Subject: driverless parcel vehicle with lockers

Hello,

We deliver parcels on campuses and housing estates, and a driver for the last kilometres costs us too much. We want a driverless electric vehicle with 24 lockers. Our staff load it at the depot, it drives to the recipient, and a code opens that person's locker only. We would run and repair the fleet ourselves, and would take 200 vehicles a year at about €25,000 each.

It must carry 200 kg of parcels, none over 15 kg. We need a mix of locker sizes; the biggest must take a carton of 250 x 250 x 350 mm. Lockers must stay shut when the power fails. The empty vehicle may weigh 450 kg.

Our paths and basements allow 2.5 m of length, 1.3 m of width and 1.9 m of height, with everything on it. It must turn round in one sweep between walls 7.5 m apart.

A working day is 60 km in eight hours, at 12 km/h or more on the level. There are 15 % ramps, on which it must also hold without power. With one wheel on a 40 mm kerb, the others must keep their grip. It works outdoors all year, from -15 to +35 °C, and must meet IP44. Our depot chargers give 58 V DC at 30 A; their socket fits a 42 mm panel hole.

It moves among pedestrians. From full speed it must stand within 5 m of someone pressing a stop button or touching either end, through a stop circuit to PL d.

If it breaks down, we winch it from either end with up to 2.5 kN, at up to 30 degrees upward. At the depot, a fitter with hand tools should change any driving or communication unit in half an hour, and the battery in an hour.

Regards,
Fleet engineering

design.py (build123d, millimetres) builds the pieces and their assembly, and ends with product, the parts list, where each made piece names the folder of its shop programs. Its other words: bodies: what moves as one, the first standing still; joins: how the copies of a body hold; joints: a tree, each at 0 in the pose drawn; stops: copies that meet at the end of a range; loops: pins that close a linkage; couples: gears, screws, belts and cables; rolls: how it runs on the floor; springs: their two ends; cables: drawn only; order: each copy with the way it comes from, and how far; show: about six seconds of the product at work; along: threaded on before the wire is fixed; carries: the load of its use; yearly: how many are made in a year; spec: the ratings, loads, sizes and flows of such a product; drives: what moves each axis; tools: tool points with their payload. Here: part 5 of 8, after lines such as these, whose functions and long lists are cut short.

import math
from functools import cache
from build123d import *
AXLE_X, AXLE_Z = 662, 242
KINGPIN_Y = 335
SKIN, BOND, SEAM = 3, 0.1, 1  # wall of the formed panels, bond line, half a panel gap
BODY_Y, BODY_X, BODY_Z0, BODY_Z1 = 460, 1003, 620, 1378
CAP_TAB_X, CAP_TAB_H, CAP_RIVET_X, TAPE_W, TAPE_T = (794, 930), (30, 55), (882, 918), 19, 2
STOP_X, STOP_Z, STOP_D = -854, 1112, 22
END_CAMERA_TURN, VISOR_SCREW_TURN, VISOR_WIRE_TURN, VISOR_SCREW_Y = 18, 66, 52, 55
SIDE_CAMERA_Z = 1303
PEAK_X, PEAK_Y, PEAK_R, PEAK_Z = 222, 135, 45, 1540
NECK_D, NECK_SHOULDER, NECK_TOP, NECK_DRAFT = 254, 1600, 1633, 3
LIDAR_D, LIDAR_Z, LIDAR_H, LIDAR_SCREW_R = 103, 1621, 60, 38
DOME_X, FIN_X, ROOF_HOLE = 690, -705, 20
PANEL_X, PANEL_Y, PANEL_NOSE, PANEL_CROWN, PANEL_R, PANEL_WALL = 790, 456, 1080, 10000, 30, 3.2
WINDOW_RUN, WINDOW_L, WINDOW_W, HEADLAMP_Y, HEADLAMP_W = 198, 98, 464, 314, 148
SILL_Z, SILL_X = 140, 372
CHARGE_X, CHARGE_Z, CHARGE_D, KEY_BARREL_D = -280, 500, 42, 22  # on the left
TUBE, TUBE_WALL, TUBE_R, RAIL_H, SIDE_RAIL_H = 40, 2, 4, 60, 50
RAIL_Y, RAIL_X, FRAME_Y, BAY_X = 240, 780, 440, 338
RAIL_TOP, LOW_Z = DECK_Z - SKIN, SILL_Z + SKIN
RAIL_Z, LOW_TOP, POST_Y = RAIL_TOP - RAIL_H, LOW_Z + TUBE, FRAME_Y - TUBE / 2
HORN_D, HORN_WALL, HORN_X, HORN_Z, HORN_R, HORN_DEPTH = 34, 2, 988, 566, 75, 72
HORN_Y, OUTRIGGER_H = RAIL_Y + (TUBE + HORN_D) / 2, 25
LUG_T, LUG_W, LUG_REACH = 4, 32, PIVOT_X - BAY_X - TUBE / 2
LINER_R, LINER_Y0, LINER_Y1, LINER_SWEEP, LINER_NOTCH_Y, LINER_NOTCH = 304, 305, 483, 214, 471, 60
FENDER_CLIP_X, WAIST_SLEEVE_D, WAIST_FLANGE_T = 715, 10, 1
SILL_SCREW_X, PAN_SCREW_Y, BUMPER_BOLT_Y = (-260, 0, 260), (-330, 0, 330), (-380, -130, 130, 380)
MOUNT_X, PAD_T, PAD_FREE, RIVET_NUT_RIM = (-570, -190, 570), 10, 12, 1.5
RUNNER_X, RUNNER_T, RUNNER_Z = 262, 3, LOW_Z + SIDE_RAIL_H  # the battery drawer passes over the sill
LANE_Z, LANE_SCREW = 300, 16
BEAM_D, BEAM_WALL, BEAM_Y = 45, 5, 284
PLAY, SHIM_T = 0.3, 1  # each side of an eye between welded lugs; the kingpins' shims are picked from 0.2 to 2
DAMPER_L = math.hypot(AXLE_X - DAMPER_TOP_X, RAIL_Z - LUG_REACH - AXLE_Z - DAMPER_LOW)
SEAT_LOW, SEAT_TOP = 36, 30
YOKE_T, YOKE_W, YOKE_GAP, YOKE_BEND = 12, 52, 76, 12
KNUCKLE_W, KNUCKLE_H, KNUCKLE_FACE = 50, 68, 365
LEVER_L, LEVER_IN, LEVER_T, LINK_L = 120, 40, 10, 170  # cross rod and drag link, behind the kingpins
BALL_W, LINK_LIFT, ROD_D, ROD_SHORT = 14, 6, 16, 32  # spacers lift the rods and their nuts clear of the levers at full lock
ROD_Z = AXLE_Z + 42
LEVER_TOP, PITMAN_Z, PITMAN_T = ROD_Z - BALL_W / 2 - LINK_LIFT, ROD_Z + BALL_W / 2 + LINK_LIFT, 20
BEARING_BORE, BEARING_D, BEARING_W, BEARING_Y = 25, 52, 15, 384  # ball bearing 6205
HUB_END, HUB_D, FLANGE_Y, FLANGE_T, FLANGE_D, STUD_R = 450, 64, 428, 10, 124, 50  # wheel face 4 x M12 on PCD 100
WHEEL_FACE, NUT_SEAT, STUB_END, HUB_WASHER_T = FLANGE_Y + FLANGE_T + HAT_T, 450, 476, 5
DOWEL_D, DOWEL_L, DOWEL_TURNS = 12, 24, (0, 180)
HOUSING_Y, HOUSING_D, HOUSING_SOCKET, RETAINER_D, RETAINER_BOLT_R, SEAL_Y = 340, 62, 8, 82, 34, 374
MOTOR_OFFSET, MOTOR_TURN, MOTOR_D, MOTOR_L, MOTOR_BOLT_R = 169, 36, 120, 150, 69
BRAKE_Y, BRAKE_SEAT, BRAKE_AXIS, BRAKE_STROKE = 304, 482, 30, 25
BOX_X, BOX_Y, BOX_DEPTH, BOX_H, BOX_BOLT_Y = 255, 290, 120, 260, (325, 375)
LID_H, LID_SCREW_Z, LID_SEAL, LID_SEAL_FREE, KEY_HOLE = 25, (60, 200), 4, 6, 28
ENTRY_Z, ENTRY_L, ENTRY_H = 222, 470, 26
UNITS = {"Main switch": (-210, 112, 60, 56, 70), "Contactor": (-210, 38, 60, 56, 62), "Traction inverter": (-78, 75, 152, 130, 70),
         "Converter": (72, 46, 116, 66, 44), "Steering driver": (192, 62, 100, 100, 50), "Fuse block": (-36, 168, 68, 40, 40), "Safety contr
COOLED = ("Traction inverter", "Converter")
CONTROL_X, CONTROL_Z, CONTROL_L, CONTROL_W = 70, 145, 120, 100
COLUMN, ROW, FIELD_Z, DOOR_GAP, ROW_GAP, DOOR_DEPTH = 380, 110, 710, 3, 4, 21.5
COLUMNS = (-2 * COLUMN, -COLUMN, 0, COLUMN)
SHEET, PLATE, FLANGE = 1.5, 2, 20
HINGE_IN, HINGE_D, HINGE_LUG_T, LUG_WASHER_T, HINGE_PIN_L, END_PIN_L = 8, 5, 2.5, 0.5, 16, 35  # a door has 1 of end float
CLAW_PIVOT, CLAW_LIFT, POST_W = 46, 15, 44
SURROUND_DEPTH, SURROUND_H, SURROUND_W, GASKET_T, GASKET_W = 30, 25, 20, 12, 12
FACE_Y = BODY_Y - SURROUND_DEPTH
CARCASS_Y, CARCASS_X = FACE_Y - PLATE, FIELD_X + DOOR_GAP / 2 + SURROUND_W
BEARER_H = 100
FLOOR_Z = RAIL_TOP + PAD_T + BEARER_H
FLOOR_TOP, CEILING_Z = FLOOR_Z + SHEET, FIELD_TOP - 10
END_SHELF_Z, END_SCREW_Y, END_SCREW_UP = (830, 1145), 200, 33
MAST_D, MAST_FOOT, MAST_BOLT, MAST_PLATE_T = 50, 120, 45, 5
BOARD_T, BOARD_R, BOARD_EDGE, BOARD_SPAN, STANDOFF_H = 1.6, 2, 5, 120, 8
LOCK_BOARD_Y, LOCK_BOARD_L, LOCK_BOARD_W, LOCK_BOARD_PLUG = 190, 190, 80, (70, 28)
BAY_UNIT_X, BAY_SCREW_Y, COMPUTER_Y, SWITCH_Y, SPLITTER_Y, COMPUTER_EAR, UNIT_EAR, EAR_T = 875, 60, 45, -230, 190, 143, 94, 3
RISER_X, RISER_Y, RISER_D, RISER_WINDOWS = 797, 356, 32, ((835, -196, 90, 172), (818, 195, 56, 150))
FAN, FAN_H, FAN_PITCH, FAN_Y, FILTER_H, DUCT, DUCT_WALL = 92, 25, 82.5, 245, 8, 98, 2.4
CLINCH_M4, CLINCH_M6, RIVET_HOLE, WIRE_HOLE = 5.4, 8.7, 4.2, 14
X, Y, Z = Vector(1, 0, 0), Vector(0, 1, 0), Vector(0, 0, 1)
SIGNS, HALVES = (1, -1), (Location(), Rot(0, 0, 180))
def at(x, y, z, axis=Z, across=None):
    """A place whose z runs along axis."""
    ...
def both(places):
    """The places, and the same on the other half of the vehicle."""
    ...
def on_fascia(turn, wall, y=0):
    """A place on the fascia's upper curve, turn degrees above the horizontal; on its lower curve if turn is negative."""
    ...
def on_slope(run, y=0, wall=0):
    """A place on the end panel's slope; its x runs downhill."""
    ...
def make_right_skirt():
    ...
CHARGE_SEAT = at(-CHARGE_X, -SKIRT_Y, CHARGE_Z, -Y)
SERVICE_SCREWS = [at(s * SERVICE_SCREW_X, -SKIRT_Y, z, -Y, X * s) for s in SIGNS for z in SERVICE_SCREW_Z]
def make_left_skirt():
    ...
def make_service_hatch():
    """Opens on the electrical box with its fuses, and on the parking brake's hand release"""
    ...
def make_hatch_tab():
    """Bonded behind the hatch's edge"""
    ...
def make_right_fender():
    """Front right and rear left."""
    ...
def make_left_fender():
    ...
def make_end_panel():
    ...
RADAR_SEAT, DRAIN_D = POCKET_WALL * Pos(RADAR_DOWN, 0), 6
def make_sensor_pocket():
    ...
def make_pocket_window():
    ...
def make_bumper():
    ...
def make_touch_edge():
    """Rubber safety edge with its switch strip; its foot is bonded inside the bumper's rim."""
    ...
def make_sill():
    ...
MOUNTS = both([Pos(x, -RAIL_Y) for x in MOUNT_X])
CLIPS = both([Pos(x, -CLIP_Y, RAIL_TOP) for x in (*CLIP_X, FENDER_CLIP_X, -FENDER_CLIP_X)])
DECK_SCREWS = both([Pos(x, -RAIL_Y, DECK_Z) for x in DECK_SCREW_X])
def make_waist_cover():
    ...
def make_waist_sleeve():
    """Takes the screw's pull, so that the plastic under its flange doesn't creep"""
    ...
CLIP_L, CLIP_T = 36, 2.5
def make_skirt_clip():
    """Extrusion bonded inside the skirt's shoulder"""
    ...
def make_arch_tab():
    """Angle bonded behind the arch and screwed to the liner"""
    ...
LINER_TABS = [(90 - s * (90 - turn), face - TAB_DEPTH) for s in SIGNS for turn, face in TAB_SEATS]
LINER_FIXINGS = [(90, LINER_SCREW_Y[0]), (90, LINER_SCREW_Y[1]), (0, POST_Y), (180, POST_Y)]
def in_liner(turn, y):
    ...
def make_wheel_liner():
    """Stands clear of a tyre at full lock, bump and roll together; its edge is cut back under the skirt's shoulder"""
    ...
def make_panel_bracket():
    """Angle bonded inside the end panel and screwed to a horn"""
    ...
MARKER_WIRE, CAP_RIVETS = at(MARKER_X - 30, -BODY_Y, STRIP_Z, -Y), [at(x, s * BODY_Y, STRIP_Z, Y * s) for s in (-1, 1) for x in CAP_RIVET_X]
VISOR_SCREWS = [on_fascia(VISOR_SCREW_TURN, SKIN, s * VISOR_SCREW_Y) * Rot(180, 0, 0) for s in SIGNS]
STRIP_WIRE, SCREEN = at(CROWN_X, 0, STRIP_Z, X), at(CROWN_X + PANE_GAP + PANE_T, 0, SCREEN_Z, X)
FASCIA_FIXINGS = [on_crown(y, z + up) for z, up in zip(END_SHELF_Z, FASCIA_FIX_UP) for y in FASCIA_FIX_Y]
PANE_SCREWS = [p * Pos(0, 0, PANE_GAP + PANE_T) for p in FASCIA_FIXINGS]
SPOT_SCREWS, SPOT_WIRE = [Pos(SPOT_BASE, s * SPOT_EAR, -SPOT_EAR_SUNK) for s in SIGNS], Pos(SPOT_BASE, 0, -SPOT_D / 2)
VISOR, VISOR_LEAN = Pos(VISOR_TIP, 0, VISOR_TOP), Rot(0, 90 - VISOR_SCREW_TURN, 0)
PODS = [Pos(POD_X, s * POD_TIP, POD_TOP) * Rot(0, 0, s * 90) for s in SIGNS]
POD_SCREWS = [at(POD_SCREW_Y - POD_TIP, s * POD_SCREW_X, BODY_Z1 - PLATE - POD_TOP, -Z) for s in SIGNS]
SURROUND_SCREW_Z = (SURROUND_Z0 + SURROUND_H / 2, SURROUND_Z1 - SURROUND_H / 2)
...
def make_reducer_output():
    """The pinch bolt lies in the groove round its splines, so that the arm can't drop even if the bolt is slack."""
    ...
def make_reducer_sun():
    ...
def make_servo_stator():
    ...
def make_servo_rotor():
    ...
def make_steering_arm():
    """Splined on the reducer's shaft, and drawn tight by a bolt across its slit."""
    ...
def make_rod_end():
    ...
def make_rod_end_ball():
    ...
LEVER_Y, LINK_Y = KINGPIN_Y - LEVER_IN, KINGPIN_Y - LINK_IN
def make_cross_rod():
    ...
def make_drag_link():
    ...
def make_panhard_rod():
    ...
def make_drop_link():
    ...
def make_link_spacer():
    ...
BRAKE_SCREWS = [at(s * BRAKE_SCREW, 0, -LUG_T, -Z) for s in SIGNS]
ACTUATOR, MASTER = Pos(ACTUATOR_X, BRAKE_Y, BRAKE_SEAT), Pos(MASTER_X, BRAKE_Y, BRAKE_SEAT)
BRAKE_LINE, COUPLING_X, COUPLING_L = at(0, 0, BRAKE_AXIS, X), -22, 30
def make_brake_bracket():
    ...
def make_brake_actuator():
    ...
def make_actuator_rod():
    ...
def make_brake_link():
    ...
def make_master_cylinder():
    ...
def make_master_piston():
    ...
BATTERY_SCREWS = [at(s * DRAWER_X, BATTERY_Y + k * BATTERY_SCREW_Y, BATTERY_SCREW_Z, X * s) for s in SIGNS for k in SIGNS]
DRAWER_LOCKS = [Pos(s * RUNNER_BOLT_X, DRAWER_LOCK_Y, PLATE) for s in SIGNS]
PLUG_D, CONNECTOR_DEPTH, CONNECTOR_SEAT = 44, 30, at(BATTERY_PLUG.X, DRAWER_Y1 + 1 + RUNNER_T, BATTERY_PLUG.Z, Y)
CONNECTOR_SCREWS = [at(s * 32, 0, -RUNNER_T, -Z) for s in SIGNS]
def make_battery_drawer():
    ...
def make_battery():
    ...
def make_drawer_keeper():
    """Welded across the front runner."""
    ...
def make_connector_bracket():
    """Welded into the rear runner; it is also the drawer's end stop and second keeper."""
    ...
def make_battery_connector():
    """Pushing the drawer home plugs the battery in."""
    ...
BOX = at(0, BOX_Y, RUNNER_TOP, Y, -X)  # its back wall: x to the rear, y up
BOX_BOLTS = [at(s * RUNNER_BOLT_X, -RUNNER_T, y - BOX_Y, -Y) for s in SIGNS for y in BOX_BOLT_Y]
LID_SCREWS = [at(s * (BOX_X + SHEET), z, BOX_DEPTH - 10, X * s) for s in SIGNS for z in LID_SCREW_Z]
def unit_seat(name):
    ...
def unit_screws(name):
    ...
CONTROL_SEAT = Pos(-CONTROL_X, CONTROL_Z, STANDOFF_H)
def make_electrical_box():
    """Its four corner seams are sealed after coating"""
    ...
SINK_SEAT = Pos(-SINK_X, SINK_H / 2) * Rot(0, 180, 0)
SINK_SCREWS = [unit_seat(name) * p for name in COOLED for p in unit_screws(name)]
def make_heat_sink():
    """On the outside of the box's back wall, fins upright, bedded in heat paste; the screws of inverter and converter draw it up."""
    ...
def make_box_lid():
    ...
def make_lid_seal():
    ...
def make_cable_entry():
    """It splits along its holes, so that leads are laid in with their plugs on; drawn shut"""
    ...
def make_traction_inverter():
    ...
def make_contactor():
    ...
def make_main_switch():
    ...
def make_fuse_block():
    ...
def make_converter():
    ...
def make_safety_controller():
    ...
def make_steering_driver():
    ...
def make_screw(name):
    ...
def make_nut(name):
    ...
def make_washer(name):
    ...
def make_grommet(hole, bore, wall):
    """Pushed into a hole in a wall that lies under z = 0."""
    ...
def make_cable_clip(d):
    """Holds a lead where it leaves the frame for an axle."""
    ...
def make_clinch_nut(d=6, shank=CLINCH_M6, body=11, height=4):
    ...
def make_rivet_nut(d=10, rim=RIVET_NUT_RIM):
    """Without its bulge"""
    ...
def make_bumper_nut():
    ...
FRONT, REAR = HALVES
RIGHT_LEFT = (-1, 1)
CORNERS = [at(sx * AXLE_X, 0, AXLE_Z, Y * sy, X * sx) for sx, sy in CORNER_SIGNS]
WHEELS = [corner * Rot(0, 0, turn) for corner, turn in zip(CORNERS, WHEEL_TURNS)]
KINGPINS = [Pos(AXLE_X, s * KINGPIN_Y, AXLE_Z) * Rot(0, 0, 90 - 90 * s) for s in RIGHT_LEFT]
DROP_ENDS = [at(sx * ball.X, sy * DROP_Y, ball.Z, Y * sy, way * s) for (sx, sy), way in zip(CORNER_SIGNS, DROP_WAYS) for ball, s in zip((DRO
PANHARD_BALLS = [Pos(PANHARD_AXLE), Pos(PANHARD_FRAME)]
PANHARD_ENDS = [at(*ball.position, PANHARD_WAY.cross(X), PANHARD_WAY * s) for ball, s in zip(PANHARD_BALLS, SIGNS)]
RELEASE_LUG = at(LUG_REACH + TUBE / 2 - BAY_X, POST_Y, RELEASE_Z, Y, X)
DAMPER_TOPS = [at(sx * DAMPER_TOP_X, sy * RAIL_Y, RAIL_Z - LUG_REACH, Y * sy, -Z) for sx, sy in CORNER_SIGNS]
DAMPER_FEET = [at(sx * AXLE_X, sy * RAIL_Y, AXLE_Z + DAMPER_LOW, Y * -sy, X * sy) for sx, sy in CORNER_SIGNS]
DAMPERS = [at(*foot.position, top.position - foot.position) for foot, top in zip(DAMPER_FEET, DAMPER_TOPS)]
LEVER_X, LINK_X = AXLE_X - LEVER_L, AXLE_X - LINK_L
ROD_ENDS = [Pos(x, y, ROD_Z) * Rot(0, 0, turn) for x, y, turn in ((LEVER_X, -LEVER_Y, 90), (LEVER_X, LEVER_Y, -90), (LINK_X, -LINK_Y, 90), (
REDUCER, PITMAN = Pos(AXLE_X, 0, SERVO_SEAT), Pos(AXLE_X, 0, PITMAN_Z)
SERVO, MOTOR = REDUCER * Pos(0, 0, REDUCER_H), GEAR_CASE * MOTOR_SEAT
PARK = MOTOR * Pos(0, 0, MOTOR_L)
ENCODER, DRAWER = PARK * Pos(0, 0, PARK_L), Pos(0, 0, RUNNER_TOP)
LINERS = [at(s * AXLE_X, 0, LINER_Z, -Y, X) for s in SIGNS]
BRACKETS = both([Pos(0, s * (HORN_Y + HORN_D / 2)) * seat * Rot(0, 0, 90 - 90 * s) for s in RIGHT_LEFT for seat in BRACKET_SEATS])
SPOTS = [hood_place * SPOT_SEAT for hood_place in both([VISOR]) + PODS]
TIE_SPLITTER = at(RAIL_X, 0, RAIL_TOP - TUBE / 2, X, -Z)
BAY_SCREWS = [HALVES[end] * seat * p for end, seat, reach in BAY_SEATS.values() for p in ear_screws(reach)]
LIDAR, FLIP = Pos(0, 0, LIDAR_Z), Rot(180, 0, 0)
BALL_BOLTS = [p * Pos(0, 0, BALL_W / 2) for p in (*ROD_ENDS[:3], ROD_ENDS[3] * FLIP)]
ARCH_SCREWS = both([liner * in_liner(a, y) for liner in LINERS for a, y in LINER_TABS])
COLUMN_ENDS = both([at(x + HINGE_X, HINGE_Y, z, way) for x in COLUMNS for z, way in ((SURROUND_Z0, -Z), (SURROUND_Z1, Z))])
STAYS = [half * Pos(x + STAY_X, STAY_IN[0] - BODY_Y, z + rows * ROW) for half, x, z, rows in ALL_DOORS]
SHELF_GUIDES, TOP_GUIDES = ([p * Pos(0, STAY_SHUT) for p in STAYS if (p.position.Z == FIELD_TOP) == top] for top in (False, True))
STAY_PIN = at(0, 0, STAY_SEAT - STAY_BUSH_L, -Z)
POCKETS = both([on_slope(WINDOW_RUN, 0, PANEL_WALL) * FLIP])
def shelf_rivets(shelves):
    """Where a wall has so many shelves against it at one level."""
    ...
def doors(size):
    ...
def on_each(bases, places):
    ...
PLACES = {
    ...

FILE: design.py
    "Damper ball": DAMPER_FEET[2:] + DAMPER_TOPS[2:],
    "Damper body": DAMPERS[2:],
    "Damper rod": [p * Pos(0, 0, DAMPER_L) for p in DAMPERS[2:]],
    "Spring seat": [p * Pos(0, 0, SEAT_LOW) for p in DAMPERS],
    "Seat lock ring": [p * Pos(0, 0, SEAT_LOW - 12) for p in DAMPERS],
    "Front spring": [p * Pos(0, 0, SEAT_LOW) for p in DAMPERS[:2]],
    "Coil spring": [p * Pos(0, 0, SEAT_LOW) for p in DAMPERS[2:]],
    # Front axle and steering
    "Front beam": [at(AXLE_X, -BEAM_Y, AXLE_Z, Y)],
    "Yoke": KINGPINS,
    "Lock stop": KINGPINS,
    "Kingpin shim": on_each(KINGPINS, [turn * Pos(0, 0, YOKE_GAP / 2 - SHIM_T) for turn in (FRONT, FLIP)]),
    "Kingpin": KINGPINS,
    "Kingpin nut": [p * FLIP * Pos(0, 0, YOKE_GAP / 2 + YOKE_T) for p in KINGPINS],
    "Knuckle": KINGPINS,
    "Kingpin bush": on_each(KINGPINS, [turn * Pos(0, 0, KNUCKLE_H / 2) for turn in (FRONT, FLIP)]),
    "Grease nipple": on_each(KINGPINS, [NIPPLE_SEAT]),
    "Knuckle lever": [Pos(AXLE_X, s * KINGPIN_Y, LEVER_TOP - LEVER_T / 2) * Rot(90 - 90 * s, 0, 0) for s in RIGHT_LEFT],
    "Stub axle": CORNERS[:2],
    "Front caliper plate": CORNERS[:2],
    "Front hub": WHEELS[:2],
    "Bearing spacer": [p * Pos(0, 0, BEARING_Y + BEARING_W) for p in CORNERS[:2]],
    "Inner ring": [p * Pos(0, 0, BEARING_Y) for p in CORNERS] + [p * Pos(0, 0, HUB_END - BEARING_W) for p in CORNERS[:2]],
    "Servo bracket": [Pos(AXLE_X, 0, AXLE_Z)],
    "Reducer case": [REDUCER],
    "Reducer output": [REDUCER],
    "Reducer sun": [REDUCER],
    "Reducer screw": on_each([REDUCER], REDUCER_BOLTS),
    "Servo stator": [SERVO],
    "Servo rotor": [SERVO],
    "Servo screw": on_each([SERVO], SERVO_BOLTS),
    "Steering arm": [PITMAN],
    "Pinch bolt": [PITMAN * PINCH],
    "Rod end": ROD_ENDS + PANHARD_ENDS + DROP_ENDS,
    "Rod end ball": ROD_ENDS + PANHARD_BALLS + DROP_ENDS,
    "Rod lock nut": [p * at(ROD_SHORT, 0, 0, -X, Z) for p in ROD_ENDS + PANHARD_ENDS + DROP_ENDS],
    "Cross rod": [at(LEVER_X, 0, ROD_Z, Y)],
    "Drag link": [at(LINK_X, -LINK_Y / 2, ROD_Z, Y)],
    "Link spacer": [p * FLIP * Pos(0, 0, BALL_W) for p in BALL_BOLTS] + on_each(PANHARD_BALLS, [turn * Pos(0, 0, BALL_W / 2) for turn in (FRONT, FLIP)])
                   + [p * Pos(0, 0, BALL_W / 2) for p in DROP_ENDS],
    "Lever bolt": BALL_BOLTS[:3],
    "Arm bolt": BALL_BOLTS[3:],
    "Lever nut": [p * FLIP * Pos(0, 0, BALL_W + LINK_LIFT + lever) for p, lever in zip(BALL_BOLTS, (LEVER_T, LEVER_T, LEVER_T, PITMAN_T))],
    # Rear axle and drive
    "Axle tube": [p * Pos(0, 0, TUBE_START) for p in CORNERS[2:]],
    "Axle flange": CORNERS[2:],
    "Axle flange screw": on_each(CORNERS[2:], CASE_BOLTS),
    "Flange dowel": on_each(CORNERS[2:], [p * Pos(0, 0, -DOWEL_L) for p in CASE_DOWELS]),
    "Bearing housing": CORNERS[2:],
    "Rear caliper plate": CORNERS[2:],
    "Shaft seal": [p * Pos(0, 0, SEAL_Y) for p in CORNERS[2:]],
    "Bearing retainer": CORNERS[2:],
    "Retainer screw": on_each(CORNERS[2:], RETAINER_BOLTS),
    "Half shaft": WHEELS[2:],
    "Key": WHEELS[2:],
    "Rear hub": WHEELS[2:],
    "Transaxle case": [GEAR_CASE],
    "Differential": [GEAR_CASE],
    "Side gear": WHEELS[2:],
    "Countershaft": [GEAR_CASE * Pos(COUNTER_X, 0)],
    "Input pinion": [GEAR_CASE * Pos(MOTOR_OFFSET, 0)],

    "Motor stator": [MOTOR],
    "Motor rotor": [MOTOR],
    "Motor screw": on_each([MOTOR], MOTOR_BOLTS),
    "Parking brake": [PARK],
    "Friction disc": [PARK],
    "Release handle": [RELEASE_LUG * Pos(0, 0, LUG_T / 2)],
    "Release nut": [RELEASE_LUG * FLIP * Pos(0, 0, LUG_T / 2)],
    "Parking brake screw": on_each([PARK], PARK_BOLTS),
    "Encoder": [ENCODER],
    "Encoder screw": on_each([ENCODER], ENCODER_BOLTS),
    # Wheels and brakes
    "Hub washer": [p * Pos(0, 0, HUB_END) for p in WHEELS],
    "Hub nut": [p * Pos(0, 0, HUB_END + HUB_WASHER_T) for p in WHEELS],
    "Wheel stud": on_each(WHEELS, [Pos(0, 0, FLANGE_Y) * p for p in STUDS]),
    "Wheel nut": on_each(WHEELS, [Pos(0, 0, NUT_SEAT) * p for p in STUDS]),
    "Brake disc": WHEELS,
    "Wheel": WHEELS,
    "Tyre": WHEELS,
    "Caliper": CORNERS[:2],
    "Rear caliper": CORNERS[2:],
    "Caliper screw": on_each(CORNERS, CALIPER_BOLTS),
    "Brake actuator": [ACTUATOR],
    "Actuator rod": [ACTUATOR],
    "Brake link": [Pos(COUPLING_X, BRAKE_Y, BRAKE_SEAT) * BRAKE_LINE],
    "Link lock nut": [Pos(COUPLING_X + COUPLING_L, BRAKE_Y, BRAKE_SEAT) * BRAKE_LINE],
    "Master cylinder": [MASTER],
    "Master piston": [MASTER],
    "Brake unit screw": on_each([ACTUATOR, MASTER], BRAKE_SCREWS),
    # Battery and electrical box
    "Battery drawer": [DRAWER],
    "Battery": [DRAWER],
    "Battery connector": [DRAWER * CONNECTOR_SEAT],
    "Connector screw": on_each([DRAWER * CONNECTOR_SEAT], CONNECTOR_SCREWS),
    "Battery screw": on_each([DRAWER], BATTERY_SCREWS + DRAWER_LOCKS),
    "Electrical box": [BOX],
    "Box nut": [BOX * p * FLIP * Pos(0, 0, RUNNER_T + SHEET) for p in BOX_BOLTS] + [BOX * p * FLIP * Pos(0, 0, 2 * SHEET) for p in LID_SCREWS]
               + [BOX * unit_seat(name) * p * FLIP * Pos(0, 0, EAR_T + SHEET) for name in UNITS if name not in COOLED for p in unit_screws(name)],
    "Box screw": on_each([BOX], BOX_BOLTS),
    "Box lid": [BOX],
    "Lid seal": [BOX],
    "Key grommet": [BOX * unit_seat("Main switch") * Pos(0, 0, BOX_DEPTH + LID_SEAL)],
    "Lid screw": on_each([BOX], LID_SCREWS),
    "Cable entry": [BOX * Pos(0, ENTRY_Z)],
    **{name: [BOX * unit_seat(name)] for name in UNITS},
    "Unit screw": [BOX * unit_seat(name) * p for name in UNITS if name not in COOLED for p in unit_screws(name)],
    "Heat sink": [BOX * SINK_SEAT],
    "Sink screw": on_each([BOX], SINK_SCREWS),
    "Control board": [BOX * CONTROL_SEAT],
    "Splitter": both([TIE_SPLITTER]),
    "Splitter screw": both([TIE_SPLITTER * Pos(0, 0, -TUBE_WALL) * p for p in SPLITTER_SCREWS]),
    # Chassis covers
    "Wheel liner": both(LINERS),
    "Liner screw": both([liner * in_liner(*LINER_FIXINGS[k]) for liner, post in zip(LINERS, (3, 2)) for k in (0, 1, post)]),
    "Right skirt": [FRONT],
    "Left skirt": [REAR],
    "Service hatch": [REAR],
    "Hatch tab": [REAR * p * Pos(0, 0, -SKIN) for p in SERVICE_SCREWS],
    "Hatch nut": [REAR * p * FLIP * Pos(0, 0, SKIN + PLATE) for p in SERVICE_SCREWS],
    "Hatch screw": on_each([REAR], SERVICE_SCREWS),
    "Charge socket": [REAR * CHARGE_SEAT],
    "Charge socket nut": [REAR * CHARGE_SEAT * FLIP * Pos(0, 0, SKIN)],
    "Right fender": HALVES,
    "Left fender": HALVES,
    "Skirt clip": CLIPS,
    "Arch tab": both(on_each(LINERS, [Rot(0, 0, a) * Pos(LINER_R, 0, y) for a, y in LINER_TABS])),
    "Arch screw": ARCH_SCREWS,
    "Arch nut": [p * FLIP * Pos(0, 0, SHEET + PLATE) for p in ARCH_SCREWS],
    "Clip nut": [p * FLIP * Pos(0, 0, CLIP_T) for p in CLIPS],
    "Waist cover": [Pos(0, 0, RAIL_TOP)],
    "Waist sleeve": CLIPS,
    "Waist screw": [p * Pos(0, 0, SKIN + WAIST_FLANGE_T) for p in CLIPS],
    "Deck screw": DECK_SCREWS,
    "Sill": HALVES,
    "Sill screw": both([at(x, -POST_Y, SILL_Z, -Z) for x in SILL_SCREW_X]),
    "Bumper": HALVES,
    "Touch edge": HALVES,
    "Bumper bolt": both([at(HORN_X, y, SILL_Z, -Z) for y in BUMPER_BOLT_Y]),
    "Bumper nut": both([at(HORN_X, y, LOW_Z, -Z) for y in BUMPER_BOLT_Y]),
    "End panel": HALVES,
    "Panel bracket": BRACKETS,
    "Panel screw": on_each(BRACKETS, [at(0, SKIN, PANEL_WALL - HORN_DEPTH, Y)]),
    "Sensor pocket": POCKETS,
    "Radar": on_each(POCKETS, [RADAR_SEAT]),
    "Pocket window": [REAR * on_slope(WINDOW_RUN, 0, PANEL_WALL)],
    "Headlamp": both([on_slope(WINDOW_RUN, s * HEADLAMP_Y, PANEL_WALL) for s in RIGHT_LEFT]),
    "Front right lamp": [FRONT],
    "Front left lamp": [FRONT],
    "Rear left lamp": [REAR],
    "Rear right lamp": [REAR],
    # Locker carcass
    "Floor": [FRONT],
    "Centre wall": [FRONT],
    "Divider": both([Pos(x, 0) for x in DIVIDER_X]),
    "Bulkhead": HALVES,
    "Shelf": both([Pos(x, 0, z) for x, z in SHELVES]),
    "Ceiling": [FRONT],
    "Conduit": both([Pos(x, 0) * WIRE_WAY for x in COLUMNS]),
    "Wire grommet": [p * WIRE_WAY for p in COLUMN_TOPS],
    "Filler cover": [FILLER],
    "Filler nut": [FILLER * p * FLIP * Pos(0, 0, 2 * SHEET) for p in FILLER_SCREWS],
    "Filler screw": on_each([FILLER], FILLER_SCREWS),
    "Rivet": FLOOR_RIVETS + SPINE_RIVETS + both(SPINE_END_RIVETS) + shelf_rivets(1) + CEILING_RIVETS,
    "Long rivet": shelf_rivets(2),
    "Bearer": both([Pos(0, -RAIL_Y, FLOOR_Z - BEARER_H / 2)]),
    "Bearer screw": BEARER_SCREWS,
    "Crush tube": [Pos(0, 0, FLOOR_Z - BEARER_H + BEARER_WALL) * p for p in MOUNTS],
    "Body pad": [Pos(0, 0, RAIL_TOP) * p for p in MOUNTS],
    "Pad sleeve": [Pos(0, 0, RAIL_TOP + RIVET_NUT_RIM) * p for p in MOUNTS],
    "Body washer": [Pos(0, 0, FLOOR_TOP) * p for p in MOUNTS],
    "Body bolt": [Pos(0, 0, FLOOR_TOP + 2) * p for p in MOUNTS],
    "Face frame": HALVES,
    "Surround head": both([Pos(0, SURROUND_Y, SURROUND_SCREW_Z[1])]),
    "Surround foot": both([Pos(0, SURROUND_Y, SURROUND_SCREW_Z[0])]),
    "Surround post": both([Pos(s * (CARCASS_X - SURROUND_W / 2), SURROUND_Y, sum(SURROUND_SCREW_Z) / 2) for s in SIGNS]),
    "Foot screw": both(SURROUND_SCREWS[0]),
    "Head screw": both(SURROUND_SCREWS[1]),
    "Waist rail": HALVES,
    "Cant rail": HALVES,
    "Side camera": [at(0, s * BODY_Y, SIDE_CAMERA_Z, Y * s) for s in RIGHT_LEFT],
    # Doors
    "Small door": doors(1),
    "Medium door": doors(2),
    "Large door": doors(3),
    "Small door rib": doors(1),
    "Medium door rib": doors(2),
    "Large door rib": doors(3),
    "Striker rail": both([Pos(x, -BODY_Y, z) for x in COLUMNS for z in LATCH_Z]),
    "Hinge washer": [p * Pos(0, 0, -SURROUND_H - HINGE_WASHER_T) for p in COLUMN_ENDS[::2]],
    "End pin": COLUMN_ENDS,
    "Hinge lug": both(HINGE_LUGS),
    "Hinge pin": both(HINGE_LUGS),
    "Lug washer": both([p * Pos(0, 0, HINGE_LUG_T / 2) for p in HINGE_LUGS]),
    "Stay bracket": STAYS,
    "Door stay": STAYS,
    "Stay hanger": SHELF_GUIDES,
    "Hanger rivet": on_each(SHELF_GUIDES, HANGER_RIVETS),
    "Stay spacer": on_each(TOP_GUIDES, [Pos(0, 0, STAY_SEAT)]),
    "Stay bush": on_each(STAYS + SHELF_GUIDES + TOP_GUIDES, [STAY_PIN]),
    "Stay rivet": on_each(STAYS + SHELF_GUIDES, [STAY_PIN]),
    "Top stay rivet": on_each(TOP_GUIDES, [STAY_PIN]),
    "Outer gasket": both([Pos(COLUMNS[k], -FACE_Y, FIELD_Z) for k in (0, 3)]),
    "Inner gasket": both([Pos(COLUMNS[k], -FACE_Y, FIELD_Z) for k in (1, 2)]),
    "Latch case": both(LATCHES),
    "Latch claw": both([p * Pos(0, CLAW_PIVOT) for p in LATCHES]),
    "Latch screw": both(on_each(LATCHES, LATCH_SCREWS)),
    "Lock board": both([LOCK_BOARD]),
    # Ends of the body
    "End shelf": HALVES,
    "Top shelf": HALVES,
    "End nut": both([p * FLIP * Pos(0, 0, SHEET + PLATE) for p in END_SCREWS]),
    "End screw": both(END_SCREWS),
    "End web": both(WEBS),
    "Web nut": both([p * FLIP * Pos(0, 0, SHEET + PLATE) for p in WEB_SCREWS]),
    "Web screw": both(WEB_SCREWS),
    "Web rivet": both(on_each([Pos(0, 0, END_SHELF_Z[0] + PLATE), Pos(0, 0, END_SHELF_Z[1])], WEB_RIVETS)),
    **{name: [HALVES[end] * seat] for name, (end, seat, reach) in BAY_SEATS.items()},
    "Bay screw": BAY_SCREWS,
    "Bay nut": [p * FLIP * Pos(0, 0, EAR_T + PLATE) for p in BAY_SCREWS],
    "Trunk grommet": [Pos(RISER_X, RISER_Y, BAY_FLOOR)],
    "Stop lead grommet": [REAR * Pos(RISER_X, RISER_Y, BAY_FLOOR)],
    "Air duct": HALVES,
    "Duct rivet": both(DUCT_RIVETS),
    "Air filter": both([FAN_SEAT]),
    "Fan": [FAN_SEAT * Pos(0, 0, FILTER_H)],
    "Fan screw": on_each([FAN_SEAT * Pos(0, 0, FILTER_H + FAN_H)], FAN_HOLES),
    "Filter screw": on_each([REAR * FAN_SEAT * Pos(0, 0, FILTER_H)], FAN_HOLES),
    "Fan nut": both([FAN_SEAT * p * FLIP * Pos(0, 0, PLATE) for p in FAN_HOLES]),
    "Shroud": [FRONT],
    "Shroud screw": on_each([COMPUTER_SEAT], SHROUD_SCREWS),
    "Fan grommet": [FAN_LEAD],
    "Fascia bush": both(FASCIA_FIXINGS),
    "Fascia nut": both([p * FLIP * Pos(0, 0, SKIN + PLATE) for p in FASCIA_FIXINGS]),
    "Glass seal": HALVES,
    "Glass screw": both(PANE_SCREWS),
    "Brow glass": HALVES,
    "Cap tape": both([Pos(sum(CAP_TAB_X) / 2, s * (BODY_Y - SKIN - TAPE_T / 2), z + 8 + TAPE_W / 2) for s in RIGHT_LEFT for z in END_SHELF_Z]),
    "Cap spacer": both([p * Pos(0, 0, -SKIN - TAPE_T) for p in CAP_RIVETS]),
    "Cap rivet": both(CAP_RIVETS),
    "Front fascia": [FRONT],
    "Rear fascia": [REAR],
    "Front glass": [FRONT],
    "Rear glass": [REAR],
    "Front light strip": [FRONT],
    "Rear light strip": [REAR],
    "Touch screen": [REAR * SCREEN],
    "End camera": both([on_fascia(END_CAMERA_TURN, 0)]),
    "Front right cap": [FRONT],
    "Front left cap": [FRONT],
    "Rear left cap": [REAR],
    "Rear right cap": [REAR],
    "Right marker": HALVES,
    "Left marker": HALVES,
    "Stop button": [at(STOP_X, s * BODY_Y, STOP_Z, Y * s) for s in RIGHT_LEFT],
    "Stop button nut": [at(STOP_X, s * (BODY_Y - SKIN), STOP_Z, Y * -s) for s in RIGHT_LEFT],
    "Visor": both([VISOR * VISOR_LEAN]),
    "Hood screw": both(VISOR_SCREWS) + on_each(PODS, POD_SCREWS),
    "Visor chin": SPOTS[:2],
    "Pod chin": SPOTS[2:],
    "Spot lidar": SPOTS,
    "Spot screw": on_each(SPOTS, SPOT_SCREWS),
    # Roof
    "Roof": [FRONT],
    "Roof screw": ROOF_SCREWS,
    "Roof seal": HALVES,
    "Hatch kerb": [FRONT],
    "Roof grommet": POD_WIRES,
    "Pod": PODS,
    "Dome antenna": [Pos(DOME_X, 0, BODY_Z1)],
    "Fin antenna": [Pos(FIN_X, 0, BODY_Z1)],
    "Upstand": HALVES,
    "Upstand rivet": UPSTAND_RIVETS,
    "Pedestal": [FRONT],
    "Pedestal screw": both(PEDESTAL_SCREWS),
    "Neck": [Pos(0, 0, PEAK_Z + BOND)],
    "Neck seal": [Pos(0, 0, NECK_TOP + BOND)],
    "Mast foot": [Pos(0, 0, MAST_Z)],
    "Mast": [Pos(0, 0, MAST_Z + MAST_PLATE_T)],
    "Mast head": [LIDAR],
    "Mast nut": [Pos(0, 0, CEILING_Z) * p * FLIP for p in MAST_BOLTS],
    "Mast screw": [Pos(0, 0, MAST_Z + MAST_PLATE_T) * p for p in MAST_BOLTS],
    "Roof lidar": [LIDAR],
    "Sun cap": [LIDAR * Pos(0, 0, LIDAR_H)],
    "Lidar screw": on_each([LIDAR], LIDAR_SCREWS) + on_each([LIDAR * Pos(0, 0, LIDAR_H)], SUN_CAP_SCREWS),
}
PLACES["Outer ring"] = PLACES["Inner ring"]
CABLE_CLIPS = {"Cable clip": 6, "Servo cable clip": 8, "Motor cable clip": 9}
PLACES["Clip screw"] = [p * Pos(0, LANE_SCREW, SHEET) for name in CABLE_CLIPS for p in PLACES[name]]
BOARD_FIXINGS = on_each(PLACES["Lock board"], board_holes(LOCK_BOARD_L, LOCK_BOARD_W)) + on_each(PLACES["Control board"], board_holes(CONTROL_L, CONTROL_W))
PLACES["Standoff"] = [p * Pos(0, 0, -STANDOFF_H) for p in BOARD_FIXINGS]
PLACES["Board screw"] = [p * Pos(0, 0, BOARD_T) for p in BOARD_FIXINGS]

TAPPER, LONG_TAPPER = "TAPPING 4.2x13", "TAPPING 4.2x16"
# Screws in the tapped holes of axles, steering, drive and brakes go in with threadlocker. A skirt comes off with a ball-ended hex key: five waist and four arch screws.
# Those that a customer can reach, in the lockers and on the hatches, have a pin in their hexagon; drawn plain
SCREWS = {
    **dict.fromkeys(("Pan screw", "Clip screw", "Liner screw", "Deck screw", "Sill screw", "Panel screw", "Bearer screw", "Hood screw", "Spot screw",
                     "Roof screw", "Pedestal screw"), TAPPER),
    "Foot screw": LONG_TAPPER, "Head screw": LONG_TAPPER, "Pivot bolt": "ISO4017 M12x90", "Damper bolt": "ISO4017 M12x50", "Strap screw": "ISO4762 M8x16", "Drop link bolt": "ISO4762 M10x45",
    "Reducer screw": "ISO4762 M6x16", "Servo screw": "ISO4762 M5x16", "Lever bolt": "ISO4762 M10x45", "Arm bolt": "ISO4762 M10x55", "Pinch bolt": "ISO4762 M8x40",
    "Nose bolt": "ISO4017 M12x90", "Panhard bolt": "ISO4017 M10x50", "Strut bolt": "ISO4017 M12x25", "Sink screw": "ISO4762 M5x12",
    "Axle flange screw": "ISO4762 M10x25", "Retainer screw": "ISO4762 M6x12", "Motor screw": "ISO4762 M8x22", "Parking brake screw": "ISO4762 M6x60", "Encoder screw": "ISO4762 M4x12",
    "Caliper screw": "ISO4762 M8x20", "Brake unit screw": "ISO4017 M8x16", "Battery screw": "ISO7380 M6x12", "Box screw": "ISO7380 M6x10", "Unit screw": "ISO7380 M6x10",
    "Bumper bolt": "ISO7380 M8x20", "Body bolt": "ISO4762 M10x130", "Latch screw": "ISO7380 M4x12", "End screw": "ISO7380 M6x10", "Bay screw": "ISO7380 M6x10", "Splitter screw": "ISO7380 M5x10",
    "Mast screw": "ISO7380 M6x12", "Lidar screw": "ISO4762 M4x12", "Board screw": "ISO7045 M3x6", "Fan screw": "ISO4762 M4x40", "Connector screw": "ISO7380 M5x12",
    "Lid screw": "ISO7380 M6x8", "Arch screw": "ISO7380 M6x8", "Waist screw": "ISO7380 M6x12", "Hatch screw": "ISO7380 M6x10", "Filler screw": "ISO7380 M6x8", "Web screw": "ISO7380 M6x10",
    "Filter screw": "ISO4762 M4x16", "Shroud screw": "ISO7380 M4x10", "Glass screw": "ISO7380-2 M5x16",
}
NUT_SIZES = {"Suspension nut": "ISO7040 M12", "Kingpin nut": "ISO7040 M12", "Drop link nut": "ISO7040 M10", "Fascia nut": "ISO4035 M10x1", "Lever nut": "ISO7040 M10",
             "Rod lock nut": "ISO4035 M10", "Link lock nut": "ISO4035 M8", "Hub nut": "ISO7040 M16", "Panhard nut": "ISO7040 M10", "Strut nut": "ISO7040 M12", "Release nut": "ISO4035 M12",
             "Stop button nut": "panel nut M22x1", "Charge socket nut": "panel nut M42x1.5"}
WASHER_SIZES = {"Hub washer": "hardened washer 17x32x5", "Body washer": "ISO7089 M10"}
CLINCH_NUTS = ("Runner nut", "Box nut", "End nut", "Mast nut", "Arch nut", "Clip nut", "Hatch nut", "Filler nut", "Web nut", "Bay nut")
GROMMETS = {"Wire grommet": (WIRE_HOLE, 8, SHEET), "Roof grommet": (ROOF_HOLE, 6, PLATE), "Key grommet": (KEY_HOLE, KEY_BARREL_D - 1, SHEET), "Neck seal": (LIDAR_D + 2, LIDAR_D - 0.5, SKIN),
            "Trunk grommet": (RISER_D, 26, PLATE), "Stop lead grommet": (RISER_D, 6, PLATE), "Fan grommet": (WIRE_HOLE, 5, SHEET)}
RIVET_GRIPS = {"Rivet": 2 * SHEET, "Long rivet": 3 * SHEET, "Upstand rivet": 2 * PLATE, "Web rivet": 2 * PLATE, "Hanger rivet": 2 * SHEET,
               "Stay rivet": SHEET + STAY_BUSH_L, "Top stay rivet": SHEET + STAY_SPACER_T + STAY_BUSH_L, "Cap rivet": SKIN + TAPE_T + PLATE, "Duct rivet": PLATE + DUCT_WALL}
TUBE_PLUGS = {"Tube plug": (TUBE, TUBE), "Rail plug": (TUBE, RAIL_H), "Outrigger plug": (TUBE, OUTRIGGER_H), "Horn plug": (HORN_D,)}

if __name__ == "__main__":
    assembly = Compound(children=[
        *[place * make_main_rail() for place in PLACES["Main rail"]],  # Main rail
        *[place * make_upper_cross_member() for place in PLACES["Upper cross member"]],  # Upper cross member
        *[place * make_lower_cross_member() for place in PLACES["Lower cross member"]],  # Lower cross member
        *[place * make_pivot_member() for place in PLACES["Pivot member"]],  # Pivot member
        *[place * make_side_rail() for place in PLACES["Side rail"]],  # Side rail
        *[place * make_post() for place in PLACES["Post"]],  # Post
        *[place * make_end_tie() for place in PLACES["End tie"]],  # End tie
        *[place * make_outrigger() for place in PLACES["Outrigger"]],  # Outrigger
        *[place * make_horn() for place in PLACES["Horn"]],  # Horn
        *[place * make_bumper_bar() for place in PLACES["Bumper bar"]],  # Bumper bar
        *[place * make_lug() for place in PLACES["Lug"]],  # Lug
        *[place * make_pivot_lug() for place in PLACES["Pivot lug"]],  # Pivot lug
        *[place * make_bar_seat() for place in PLACES["Bar seat"]],  # Bar seat
        *[place * make_nose_lug() for place in PLACES["Nose lug"]],  # Nose lug
        *[place * make_panhard_post() for place in PLACES["Panhard post"]],  # Panhard post
        *[place * make_panhard_diagonal() for place in PLACES["Panhard diagonal"]],  # Panhard diagonal
        *[place * make_panhard_lug() for place in PLACES["Panhard lug"]],  # Panhard lug
        *[place * make_tow_eye() for place in PLACES["Tow eye"]],  # Tow eye
        *[place * make_bumper_strut() for place in PLACES["Bumper strut"]],  # Bumper strut
        *[place * make_screw(SCREWS["Strut bolt"]) for place in PLACES["Strut bolt"]],  # Strut bolt
        *[place * make_nut(NUT_SIZES["Strut nut"]) for place in PLACES["Strut nut"]],  # Strut nut
        *[place * make_front_runner() for place in PLACES["Front runner"]],  # Front runner
        *[place * make_rear_runner() for place in PLACES["Rear runner"]],  # Rear runner
        *[place * make_connector_bracket() for place in PLACES["Connector bracket"]],  # Connector bracket
        *[place * make_drawer_keeper() for place in PLACES["Drawer keeper"]],  # Drawer keeper
        *[place * make_brake_bracket() for place in PLACES["Brake bracket"]],  # Brake bracket
        *[place * make_rivet_nut() for place in PLACES["Rivet nut"]],  # Rivet nut
        *[place * make_clinch_nut() for place in PLACES["Runner nut"]],  # Runner nut
        *[place * make_tube_plug(*TUBE_PLUGS["Tube plug"]) for place in PLACES["Tube plug"]],  # Tube plug
        *[place * make_tube_plug(*TUBE_PLUGS["Rail plug"]) for place in PLACES["Rail plug"]],  # Rail plug
        *[place * make_tube_plug(*TUBE_PLUGS["Outrigger plug"]) for place in PLACES["Outrigger plug"]],  # Outrigger plug
        *[place * make_tube_plug(*TUBE_PLUGS["Horn plug"]) for place in PLACES["Horn plug"]],  # Horn plug
        *[place * make_cable_clip(CABLE_CLIPS["Cable clip"]) for place in PLACES["Cable clip"]],  # Cable clip
        *[place * make_cable_clip(CABLE_CLIPS["Servo cable clip"]) for place in PLACES["Servo cable clip"]],  # Servo cable clip
        *[place * make_cable_clip(CABLE_CLIPS["Motor cable clip"]) for place in PLACES["Motor cable clip"]],  # Motor cable clip
        *[place * make_belly_pan() for place in PLACES["Belly pan"]],  # Belly pan
        *[place * make_screw(SCREWS["Pan screw"]) for place in PLACES["Pan screw"]],  # Pan screw
        *[place * make_trailing_arm() for place in PLACES["Trailing arm"]],  # Trailing arm
        *[place * make_trailing_link() for place in PLACES["Trailing link"]],  # Trailing link
        *[place * make_link_lug() for place in PLACES["Link lug"]],  # Link lug
        *[place * make_screw(SCREWS["Pivot bolt"]) for place in PLACES["Pivot bolt"]],  # Pivot bolt
        *[place * make_drawbar() for place in PLACES["Drawbar"]],  # Drawbar
        *[place * make_drawbar_gusset() for place in PLACES["Drawbar gusset"]],  # Drawbar gusset
        *[place * make_nose_eye() for place in PLACES["Nose eye"]],  # Nose eye
        *[place * make_nose_socket() for place in PLACES["Nose socket"]],  # Nose socket
        *[place * make_nose_ball() for place in PLACES["Nose ball"]],  # Nose ball
        *[place * make_screw(SCREWS["Nose bolt"]) for place in PLACES["Nose bolt"]],  # Nose bolt
        *[place * make_panhard_ear() for place in PLACES["Panhard ear"]],  # Panhard ear
        *[place * make_panhard_rod() for place in PLACES["Panhard rod"]],  # Panhard rod
        *[place * make_screw(SCREWS["Panhard bolt"]) for place in PLACES["Panhard bolt"]],  # Panhard bolt
        *[place * make_nut(NUT_SIZES["Panhard nut"]) for place in PLACES["Panhard nut"]],  # Panhard nut
        *[place * make_screw(SCREWS["Damper bolt"]) for place in PLACES["Damper bolt"]],  # Damper bolt
        *[place * make_nut(NUT_SIZES["Suspension nut"]) for place in PLACES["Suspension nut"]],  # Suspension nut
        *[place * make_roll_bar() for place in PLACES["Roll bar"]],  # Roll bar
        *[place * make_bar_bush() for place in PLACES["Bar bush"]],  # Bar bush
        *[place * make_bar_strap() for place in PLACES["Bar strap"]],  # Bar strap
        *[place * make_screw(SCREWS["Strap screw"]) for place in PLACES["Strap screw"]],  # Strap screw
        *[place * make_drop_link() for place in PLACES["Drop link"]],  # Drop link
        *[place * make_drop_link_lug() for place in PLACES["Drop link lug"]],  # Drop link lug
        *[place * make_screw(SCREWS["Drop link bolt"]) for place in PLACES["Drop link bolt"]],  # Drop link bolt
        *[place * make_nut(NUT_SIZES["Drop link nut"]) for place in PLACES["Drop link nut"]],  # Drop link nut
        *[place * make_damper_lug() for place in PLACES["Damper lug"]],  # Damper lug
        *[place * make_front_damper_body() for place in PLACES["Front damper body"]],  # Front damper body
        *[place * make_front_damper_rod() for place in PLACES["Front damper rod"]],  # Front damper rod
        *[place * make_damper_ball() for place in PLACES["Front damper ball"]],  # Front damper ball
        *[place * make_damper_ball() for place in PLACES["Damper ball"]],  # Damper ball
        *[place * make_damper_body() for place in PLACES["Damper body"]],  # Damper body
        *[place * make_damper_rod() for place in PLACES["Damper rod"]],  # Damper rod
        *[place * make_spring_seat() for place in PLACES["Spring seat"]],  # Spring seat
        *[place * make_seat_lock_ring() for place in PLACES["Seat lock ring"]],  # Seat lock ring
        *[place * make_front_spring() for place in PLACES["Front spring"]],  # Front spring
        *[place * make_coil_spring() for place in PLACES["Coil spring"]],  # Coil spring
        *[place * make_front_beam() for place in PLACES["Front beam"]],  # Front beam
        *[place * make_yoke() for place in PLACES["Yoke"]],  # Yoke

        *[place * make_lock_stop() for place in PLACES["Lock stop"]],  # Lock stop
        *[place * make_kingpin_shim() for place in PLACES["Kingpin shim"]],  # Kingpin shim
        *[place * make_kingpin() for place in PLACES["Kingpin"]],  # Kingpin
        *[place * make_nut(NUT_SIZES["Kingpin nut"]) for place in PLACES["Kingpin nut"]],  # Kingpin nut
        *[place * make_knuckle() for place in PLACES["Knuckle"]],  # Knuckle
        *[place * make_kingpin_bush() for place in PLACES["Kingpin bush"]],  # Kingpin bush
        *[place * make_grease_nipple() for place in PLACES["Grease nipple"]],  # Grease nipple
        *[place * make_knuckle_lever() for place in PLACES["Knuckle lever"]],  # Knuckle lever
        *[place * make_stub_axle() for place in PLACES["Stub axle"]],  # Stub axle
        *[place * make_front_caliper_plate() for place in PLACES["Front caliper plate"]],  # Front caliper plate
        *[place * make_front_hub() for place in PLACES["Front hub"]],  # Front hub
        *[place * make_bearing_spacer() for place in PLACES["Bearing spacer"]],  # Bearing spacer
        *[place * make_inner_ring() for place in PLACES["Inner ring"]],  # Inner ring
        *[place * make_servo_bracket() for place in PLACES["Servo bracket"]],  # Servo bracket
        *[place * make_reducer_case() for place in PLACES["Reducer case"]],  # Reducer case
        *[place * make_reducer_output() for place in PLACES["Reducer output"]],  # Reducer output
        *[place * make_reducer_sun() for place in PLACES["Reducer sun"]],  # Reducer sun
        *[place * make_screw(SCREWS["Reducer screw"]) for place in PLACES["Reducer screw"]],  # Reducer screw
        *[place * make_servo_stator() for place in PLACES["Servo stator"]],  # Servo stator
        *[place * make_servo_rotor() for place in PLACES["Servo rotor"]],  # Servo rotor
        *[place * make_screw(SCREWS["Servo screw"]) for place in PLACES["Servo screw"]],  # Servo screw
        *[place * make_steering_arm() for place in PLACES["Steering arm"]],  # Steering arm
        *[place * make_screw(SCREWS["Pinch bolt"]) for place in PLACES["Pinch bolt"]],  # Pinch bolt
        *[place * make_rod_end() for place in PLACES["Rod end"]],  # Rod end
        *[place * make_rod_end_ball() for place in PLACES["Rod end ball"]],  # Rod end ball
        *[place * make_nut(NUT_SIZES["Rod lock nut"]) for place in PLACES["Rod lock nut"]],  # Rod lock nut
        *[place * make_cross_rod() for place in PLACES["Cross rod"]],  # Cross rod
        *[place * make_drag_link() for place in PLACES["Drag link"]],  # Drag link
        *[place * make_link_spacer() for place in PLACES["Link spacer"]],  # Link spacer
        *[place * make_screw(SCREWS["Lever bolt"]) for place in PLACES["Lever bolt"]],  # Lever bolt
        *[place * make_screw(SCREWS["Arm bolt"]) for place in PLACES["Arm bolt"]],  # Arm bolt
        *[place * make_nut(NUT_SIZES["Lever nut"]) for place in PLACES["Lever nut"]],  # Lever nut
        *[place * make_axle_tube() for place in PLACES["Axle tube"]],  # Axle tube
        *[place * make_axle_flange() for place in PLACES["Axle flange"]],  # Axle flange
        *[place * make_screw(SCREWS["Axle flange screw"]) for place in PLACES["Axle flange screw"]],  # Axle flange screw
        *[place * make_flange_dowel() for place in PLACES["Flange dowel"]],  # Flange dowel
        *[place * make_bearing_housing() for place in PLACES["Bearing housing"]],  # Bearing housing
        *[place * make_rear_caliper_plate() for place in PLACES["Rear caliper plate"]],  # Rear caliper plate
        *[place * make_shaft_seal() for place in PLACES["Shaft seal"]],  # Shaft seal
        *[place * make_bearing_retainer() for place in PLACES["Bearing retainer"]],  # Bearing retainer
        *[place * make_screw(SCREWS["Retainer screw"]) for place in PLACES["Retainer screw"]],  # Retainer screw
        *[place * make_half_shaft() for place in PLACES["Half shaft"]],  # Half shaft
        *[place * make_key() for place in PLACES["Key"]],  # Key
        *[place * make_rear_hub() for place in PLACES["Rear hub"]],  # Rear hub
        *[place * make_transaxle_case() for place in PLACES["Transaxle case"]],  # Transaxle case
        *[place * make_differential() for place in PLACES["Differential"]],  # Differential
        *[place * make_side_gear() for place in PLACES["Side gear"]],  # Side gear
        *[place * make_countershaft() for place in PLACES["Countershaft"]],  # Countershaft
        *[place * make_input_pinion() for place in PLACES["Input pinion"]],  # Input pinion
        *[place * make_motor_stator() for place in PLACES["Motor stator"]],  # Motor stator
        *[place * make_motor_rotor() for place in PLACES["Motor rotor"]],  # Motor rotor
        *[place * make_screw(SCREWS["Motor screw"]) for place in PLACES["Motor screw"]],  # Motor screw
        *[place * make_parking_brake() for place in PLACES["Parking brake"]],  # Parking brake
        *[place * make_friction_disc() for place in PLACES["Friction disc"]],  # Friction disc
        *[place * make_release_handle() for place in PLACES["Release handle"]],  # Release handle
        *[place * make_nut(NUT_SIZES["Release nut"]) for place in PLACES["Release nut"]],  # Release nut
        *[place * make_screw(SCREWS["Parking brake screw"]) for place in PLACES["Parking brake screw"]],  # Parking brake screw
        *[place * make_encoder() for place in PLACES["Encoder"]],  # Encoder
        *[place * make_screw(SCREWS["Encoder screw"]) for place in PLACES["Encoder screw"]],  # Encoder screw
        *[place * make_washer(WASHER_SIZES["Hub washer"]) for place in PLACES["Hub washer"]],  # Hub washer
        *[place * make_nut(NUT_SIZES["Hub nut"]) for place in PLACES["Hub nut"]],  # Hub nut
        *[place * make_wheel_stud() for place in PLACES["Wheel stud"]],  # Wheel stud
        *[place * make_wheel_nut() for place in PLACES["Wheel nut"]],  # Wheel nut
        *[place * make_brake_disc() for place in PLACES["Brake disc"]],  # Brake disc
        *[place * make_wheel() for place in PLACES["Wheel"]],  # Wheel
        *[place * make_tyre() for place in PLACES["Tyre"]],  # Tyre
        *[place * make_caliper() for place in PLACES["Caliper"]],  # Caliper
        *[place * make_rear_caliper() for place in PLACES["Rear caliper"]],  # Rear caliper
        *[place * make_screw(SCREWS["Caliper screw"]) for place in PLACES["Caliper screw"]],  # Caliper screw
        *[place * make_brake_actuator() for place in PLACES["Brake actuator"]],  # Brake actuator
        *[place * make_actuator_rod() for place in PLACES["Actuator rod"]],  # Actuator rod
        *[place * make_brake_link() for place in PLACES["Brake link"]],  # Brake link
        *[place * make_nut(NUT_SIZES["Link lock nut"]) for place in PLACES["Link lock nut"]],  # Link lock nut
        *[place * make_master_cylinder() for place in PLACES["Master cylinder"]],  # Master cylinder
        *[place * make_master_piston() for place in PLACES["Master piston"]],  # Master piston
        *[place * make_screw(SCREWS["Brake unit screw"]) for place in PLACES["Brake unit screw"]],  # Brake unit screw
        *[place * make_battery_drawer() for place in PLACES["Battery drawer"]],  # Battery drawer
        *[place * make_battery() for place in PLACES["Battery"]],  # Battery
        *[place * make_battery_connector() for place in PLACES["Battery connector"]],  # Battery connector
        *[place * make_screw(SCREWS["Connector screw"]) for place in PLACES["Connector screw"]],  # Connector screw
        *[place * make_screw(SCREWS["Battery screw"]) for place in PLACES["Battery screw"]],  # Battery screw
        *[place * make_electrical_box() for place in PLACES["Electrical box"]],  # Electrical box
        *[place * make_clinch_nut() for place in PLACES["Box nut"]],  # Box nut
        *[place * make_screw(SCREWS["Box screw"]) for place in PLACES["Box screw"]],  # Box screw
        *[place * make_box_lid() for place in PLACES["Box lid"]],  # Box lid
        *[place * make_lid_seal() for place in PLACES["Lid seal"]],  # Lid seal
        *[place * make_grommet(*GROMMETS["Key grommet"]) for place in PLACES["Key grommet"]],  # Key grommet
        *[place * make_screw(SCREWS["Lid screw"]) for place in PLACES["Lid screw"]],  # Lid screw
        *[place * make_cable_entry() for place in PLACES["Cable entry"]],  # Cable entry
        *[place * make_main_switch() for place in PLACES["Main switch"]],  # Main switch
        *[place * make_contactor() for place in PLACES["Contactor"]],  # Contactor
        *[place * make_traction_inverter() for place in PLACES["Traction inverter"]],  # Traction inverter
        *[place * make_converter() for place in PLACES["Converter"]],  # Converter
        *[place * make_steering_driver() for place in PLACES["Steering driver"]],  # Steering driver
        *[place * make_fuse_block() for place in PLACES["Fuse block"]],  # Fuse block
        *[place * make_safety_controller() for place in PLACES["Safety controller"]],  # Safety controller
        *[place * make_screw(SCREWS["Unit screw"]) for place in PLACES["Unit screw"]],  # Unit screw
        *[place * make_heat_sink() for place in PLACES["Heat sink"]],  # Heat sink
        *[place * make_screw(SCREWS["Sink screw"]) for place in PLACES["Sink screw"]],  # Sink screw
        *[place * make_control_board() for place in PLACES["Control board"]],  # Control board
        *[place * make_splitter() for place in PLACES["Splitter"]],  # Splitter
        *[place * make_screw(SCREWS["Splitter screw"]) for place in PLACES["Splitter screw"]],  # Splitter screw
        *[place * make_wheel_liner() for place in PLACES["Wheel liner"]],  # Wheel liner
        *[place * make_screw(SCREWS["Liner screw"]) for place in PLACES["Liner screw"]],  # Liner screw
        *[place * make_right_skirt() for place in PLACES["Right skirt"]],  # Right skirt
        *[place * make_left_skirt() for place in PLACES["Left skirt"]],  # Left skirt
        *[place * make_service_hatch() for place in PLACES["Service hatch"]],  # Service hatch
        *[place * make_hatch_tab() for place in PLACES["Hatch tab"]],  # Hatch tab
        *[place * make_clinch_nut() for place in PLACES["Hatch nut"]],  # Hatch nut
        *[place * make_screw(SCREWS["Hatch screw"]) for place in PLACES["Hatch screw"]],  # Hatch screw
        *[place * make_charge_socket() for place in PLACES["Charge socket"]],  # Charge socket
        *[place * make_nut(NUT_SIZES["Charge socket nut"]) for place in PLACES["Charge socket nut"]],  # Charge socket nut
        *[place * make_right_fender() for place in PLACES["Right fender"]],  # Right fender
        *[place * make_left_fender() for place in PLACES["Left fender"]],  # Left fender
        *[place * make_skirt_clip() for place in PLACES["Skirt clip"]],  # Skirt clip
        *[place * make_arch_tab() for place in PLACES["Arch tab"]],  # Arch tab
        *[place * make_screw(SCREWS["Arch screw"]) for place in PLACES["Arch screw"]],  # Arch screw
        *[place * make_clinch_nut() for place in PLACES["Arch nut"]],  # Arch nut
        *[place * make_clinch_nut() for place in PLACES["Clip nut"]],  # Clip nut
        *[place * make_waist_cover() for place in PLACES["Waist cover"]],  # Waist cover
        *[place * make_waist_sleeve() for place in PLACES["Waist sleeve"]],  # Waist sleeve
        *[place * make_screw(SCREWS["Waist screw"]) for place in PLACES["Waist screw"]],  # Waist screw
        *[place * make_screw(SCREWS["Deck screw"]) for place in PLACES["Deck screw"]],  # Deck screw
        *[place * make_sill() for place in PLACES["Sill"]],  # Sill
        *[place * make_screw(SCREWS["Sill screw"]) for place in PLACES["Sill screw"]],  # Sill screw
        *[place * make_bumper() for place in PLACES["Bumper"]],  # Bumper
        *[place * make_touch_edge() for place in PLACES["Touch edge"]],  # Touch edge
        *[place * make_screw(SCREWS["Bumper bolt"]) for place in PLACES["Bumper bolt"]],  # Bumper bolt
        *[place * make_bumper_nut() for place in PLACES["Bumper nut"]],  # Bumper nut
        *[place * make_end_panel() for place in PLACES["End panel"]],  # End panel
        *[place * make_panel_bracket() for place in PLACES["Panel bracket"]],  # Panel bracket
        *[place * make_screw(SCREWS["Panel screw"]) for place in PLACES["Panel screw"]],  # Panel screw
        *[place * make_sensor_pocket() for place in PLACES["Sensor pocket"]],  # Sensor pocket
        *[place * make_radar() for place in PLACES["Radar"]],  # Radar
        *[place * make_pocket_window() for place in PLACES["Pocket window"]],  # Pocket window
        *[place * make_headlamp() for place in PLACES["Headlamp"]],  # Headlamp
        *[place * make_right_corner_lamp() for place in PLACES["Front right lamp"]],  # Front right lamp
        *[place * make_left_corner_lamp() for place in PLACES["Front left lamp"]],  # Front left lamp
        *[place * make_right_corner_lamp() for place in PLACES["Rear left lamp"]],  # Rear left lamp
        *[place * make_left_corner_lamp() for place in PLACES["Rear right lamp"]],  # Rear right lamp
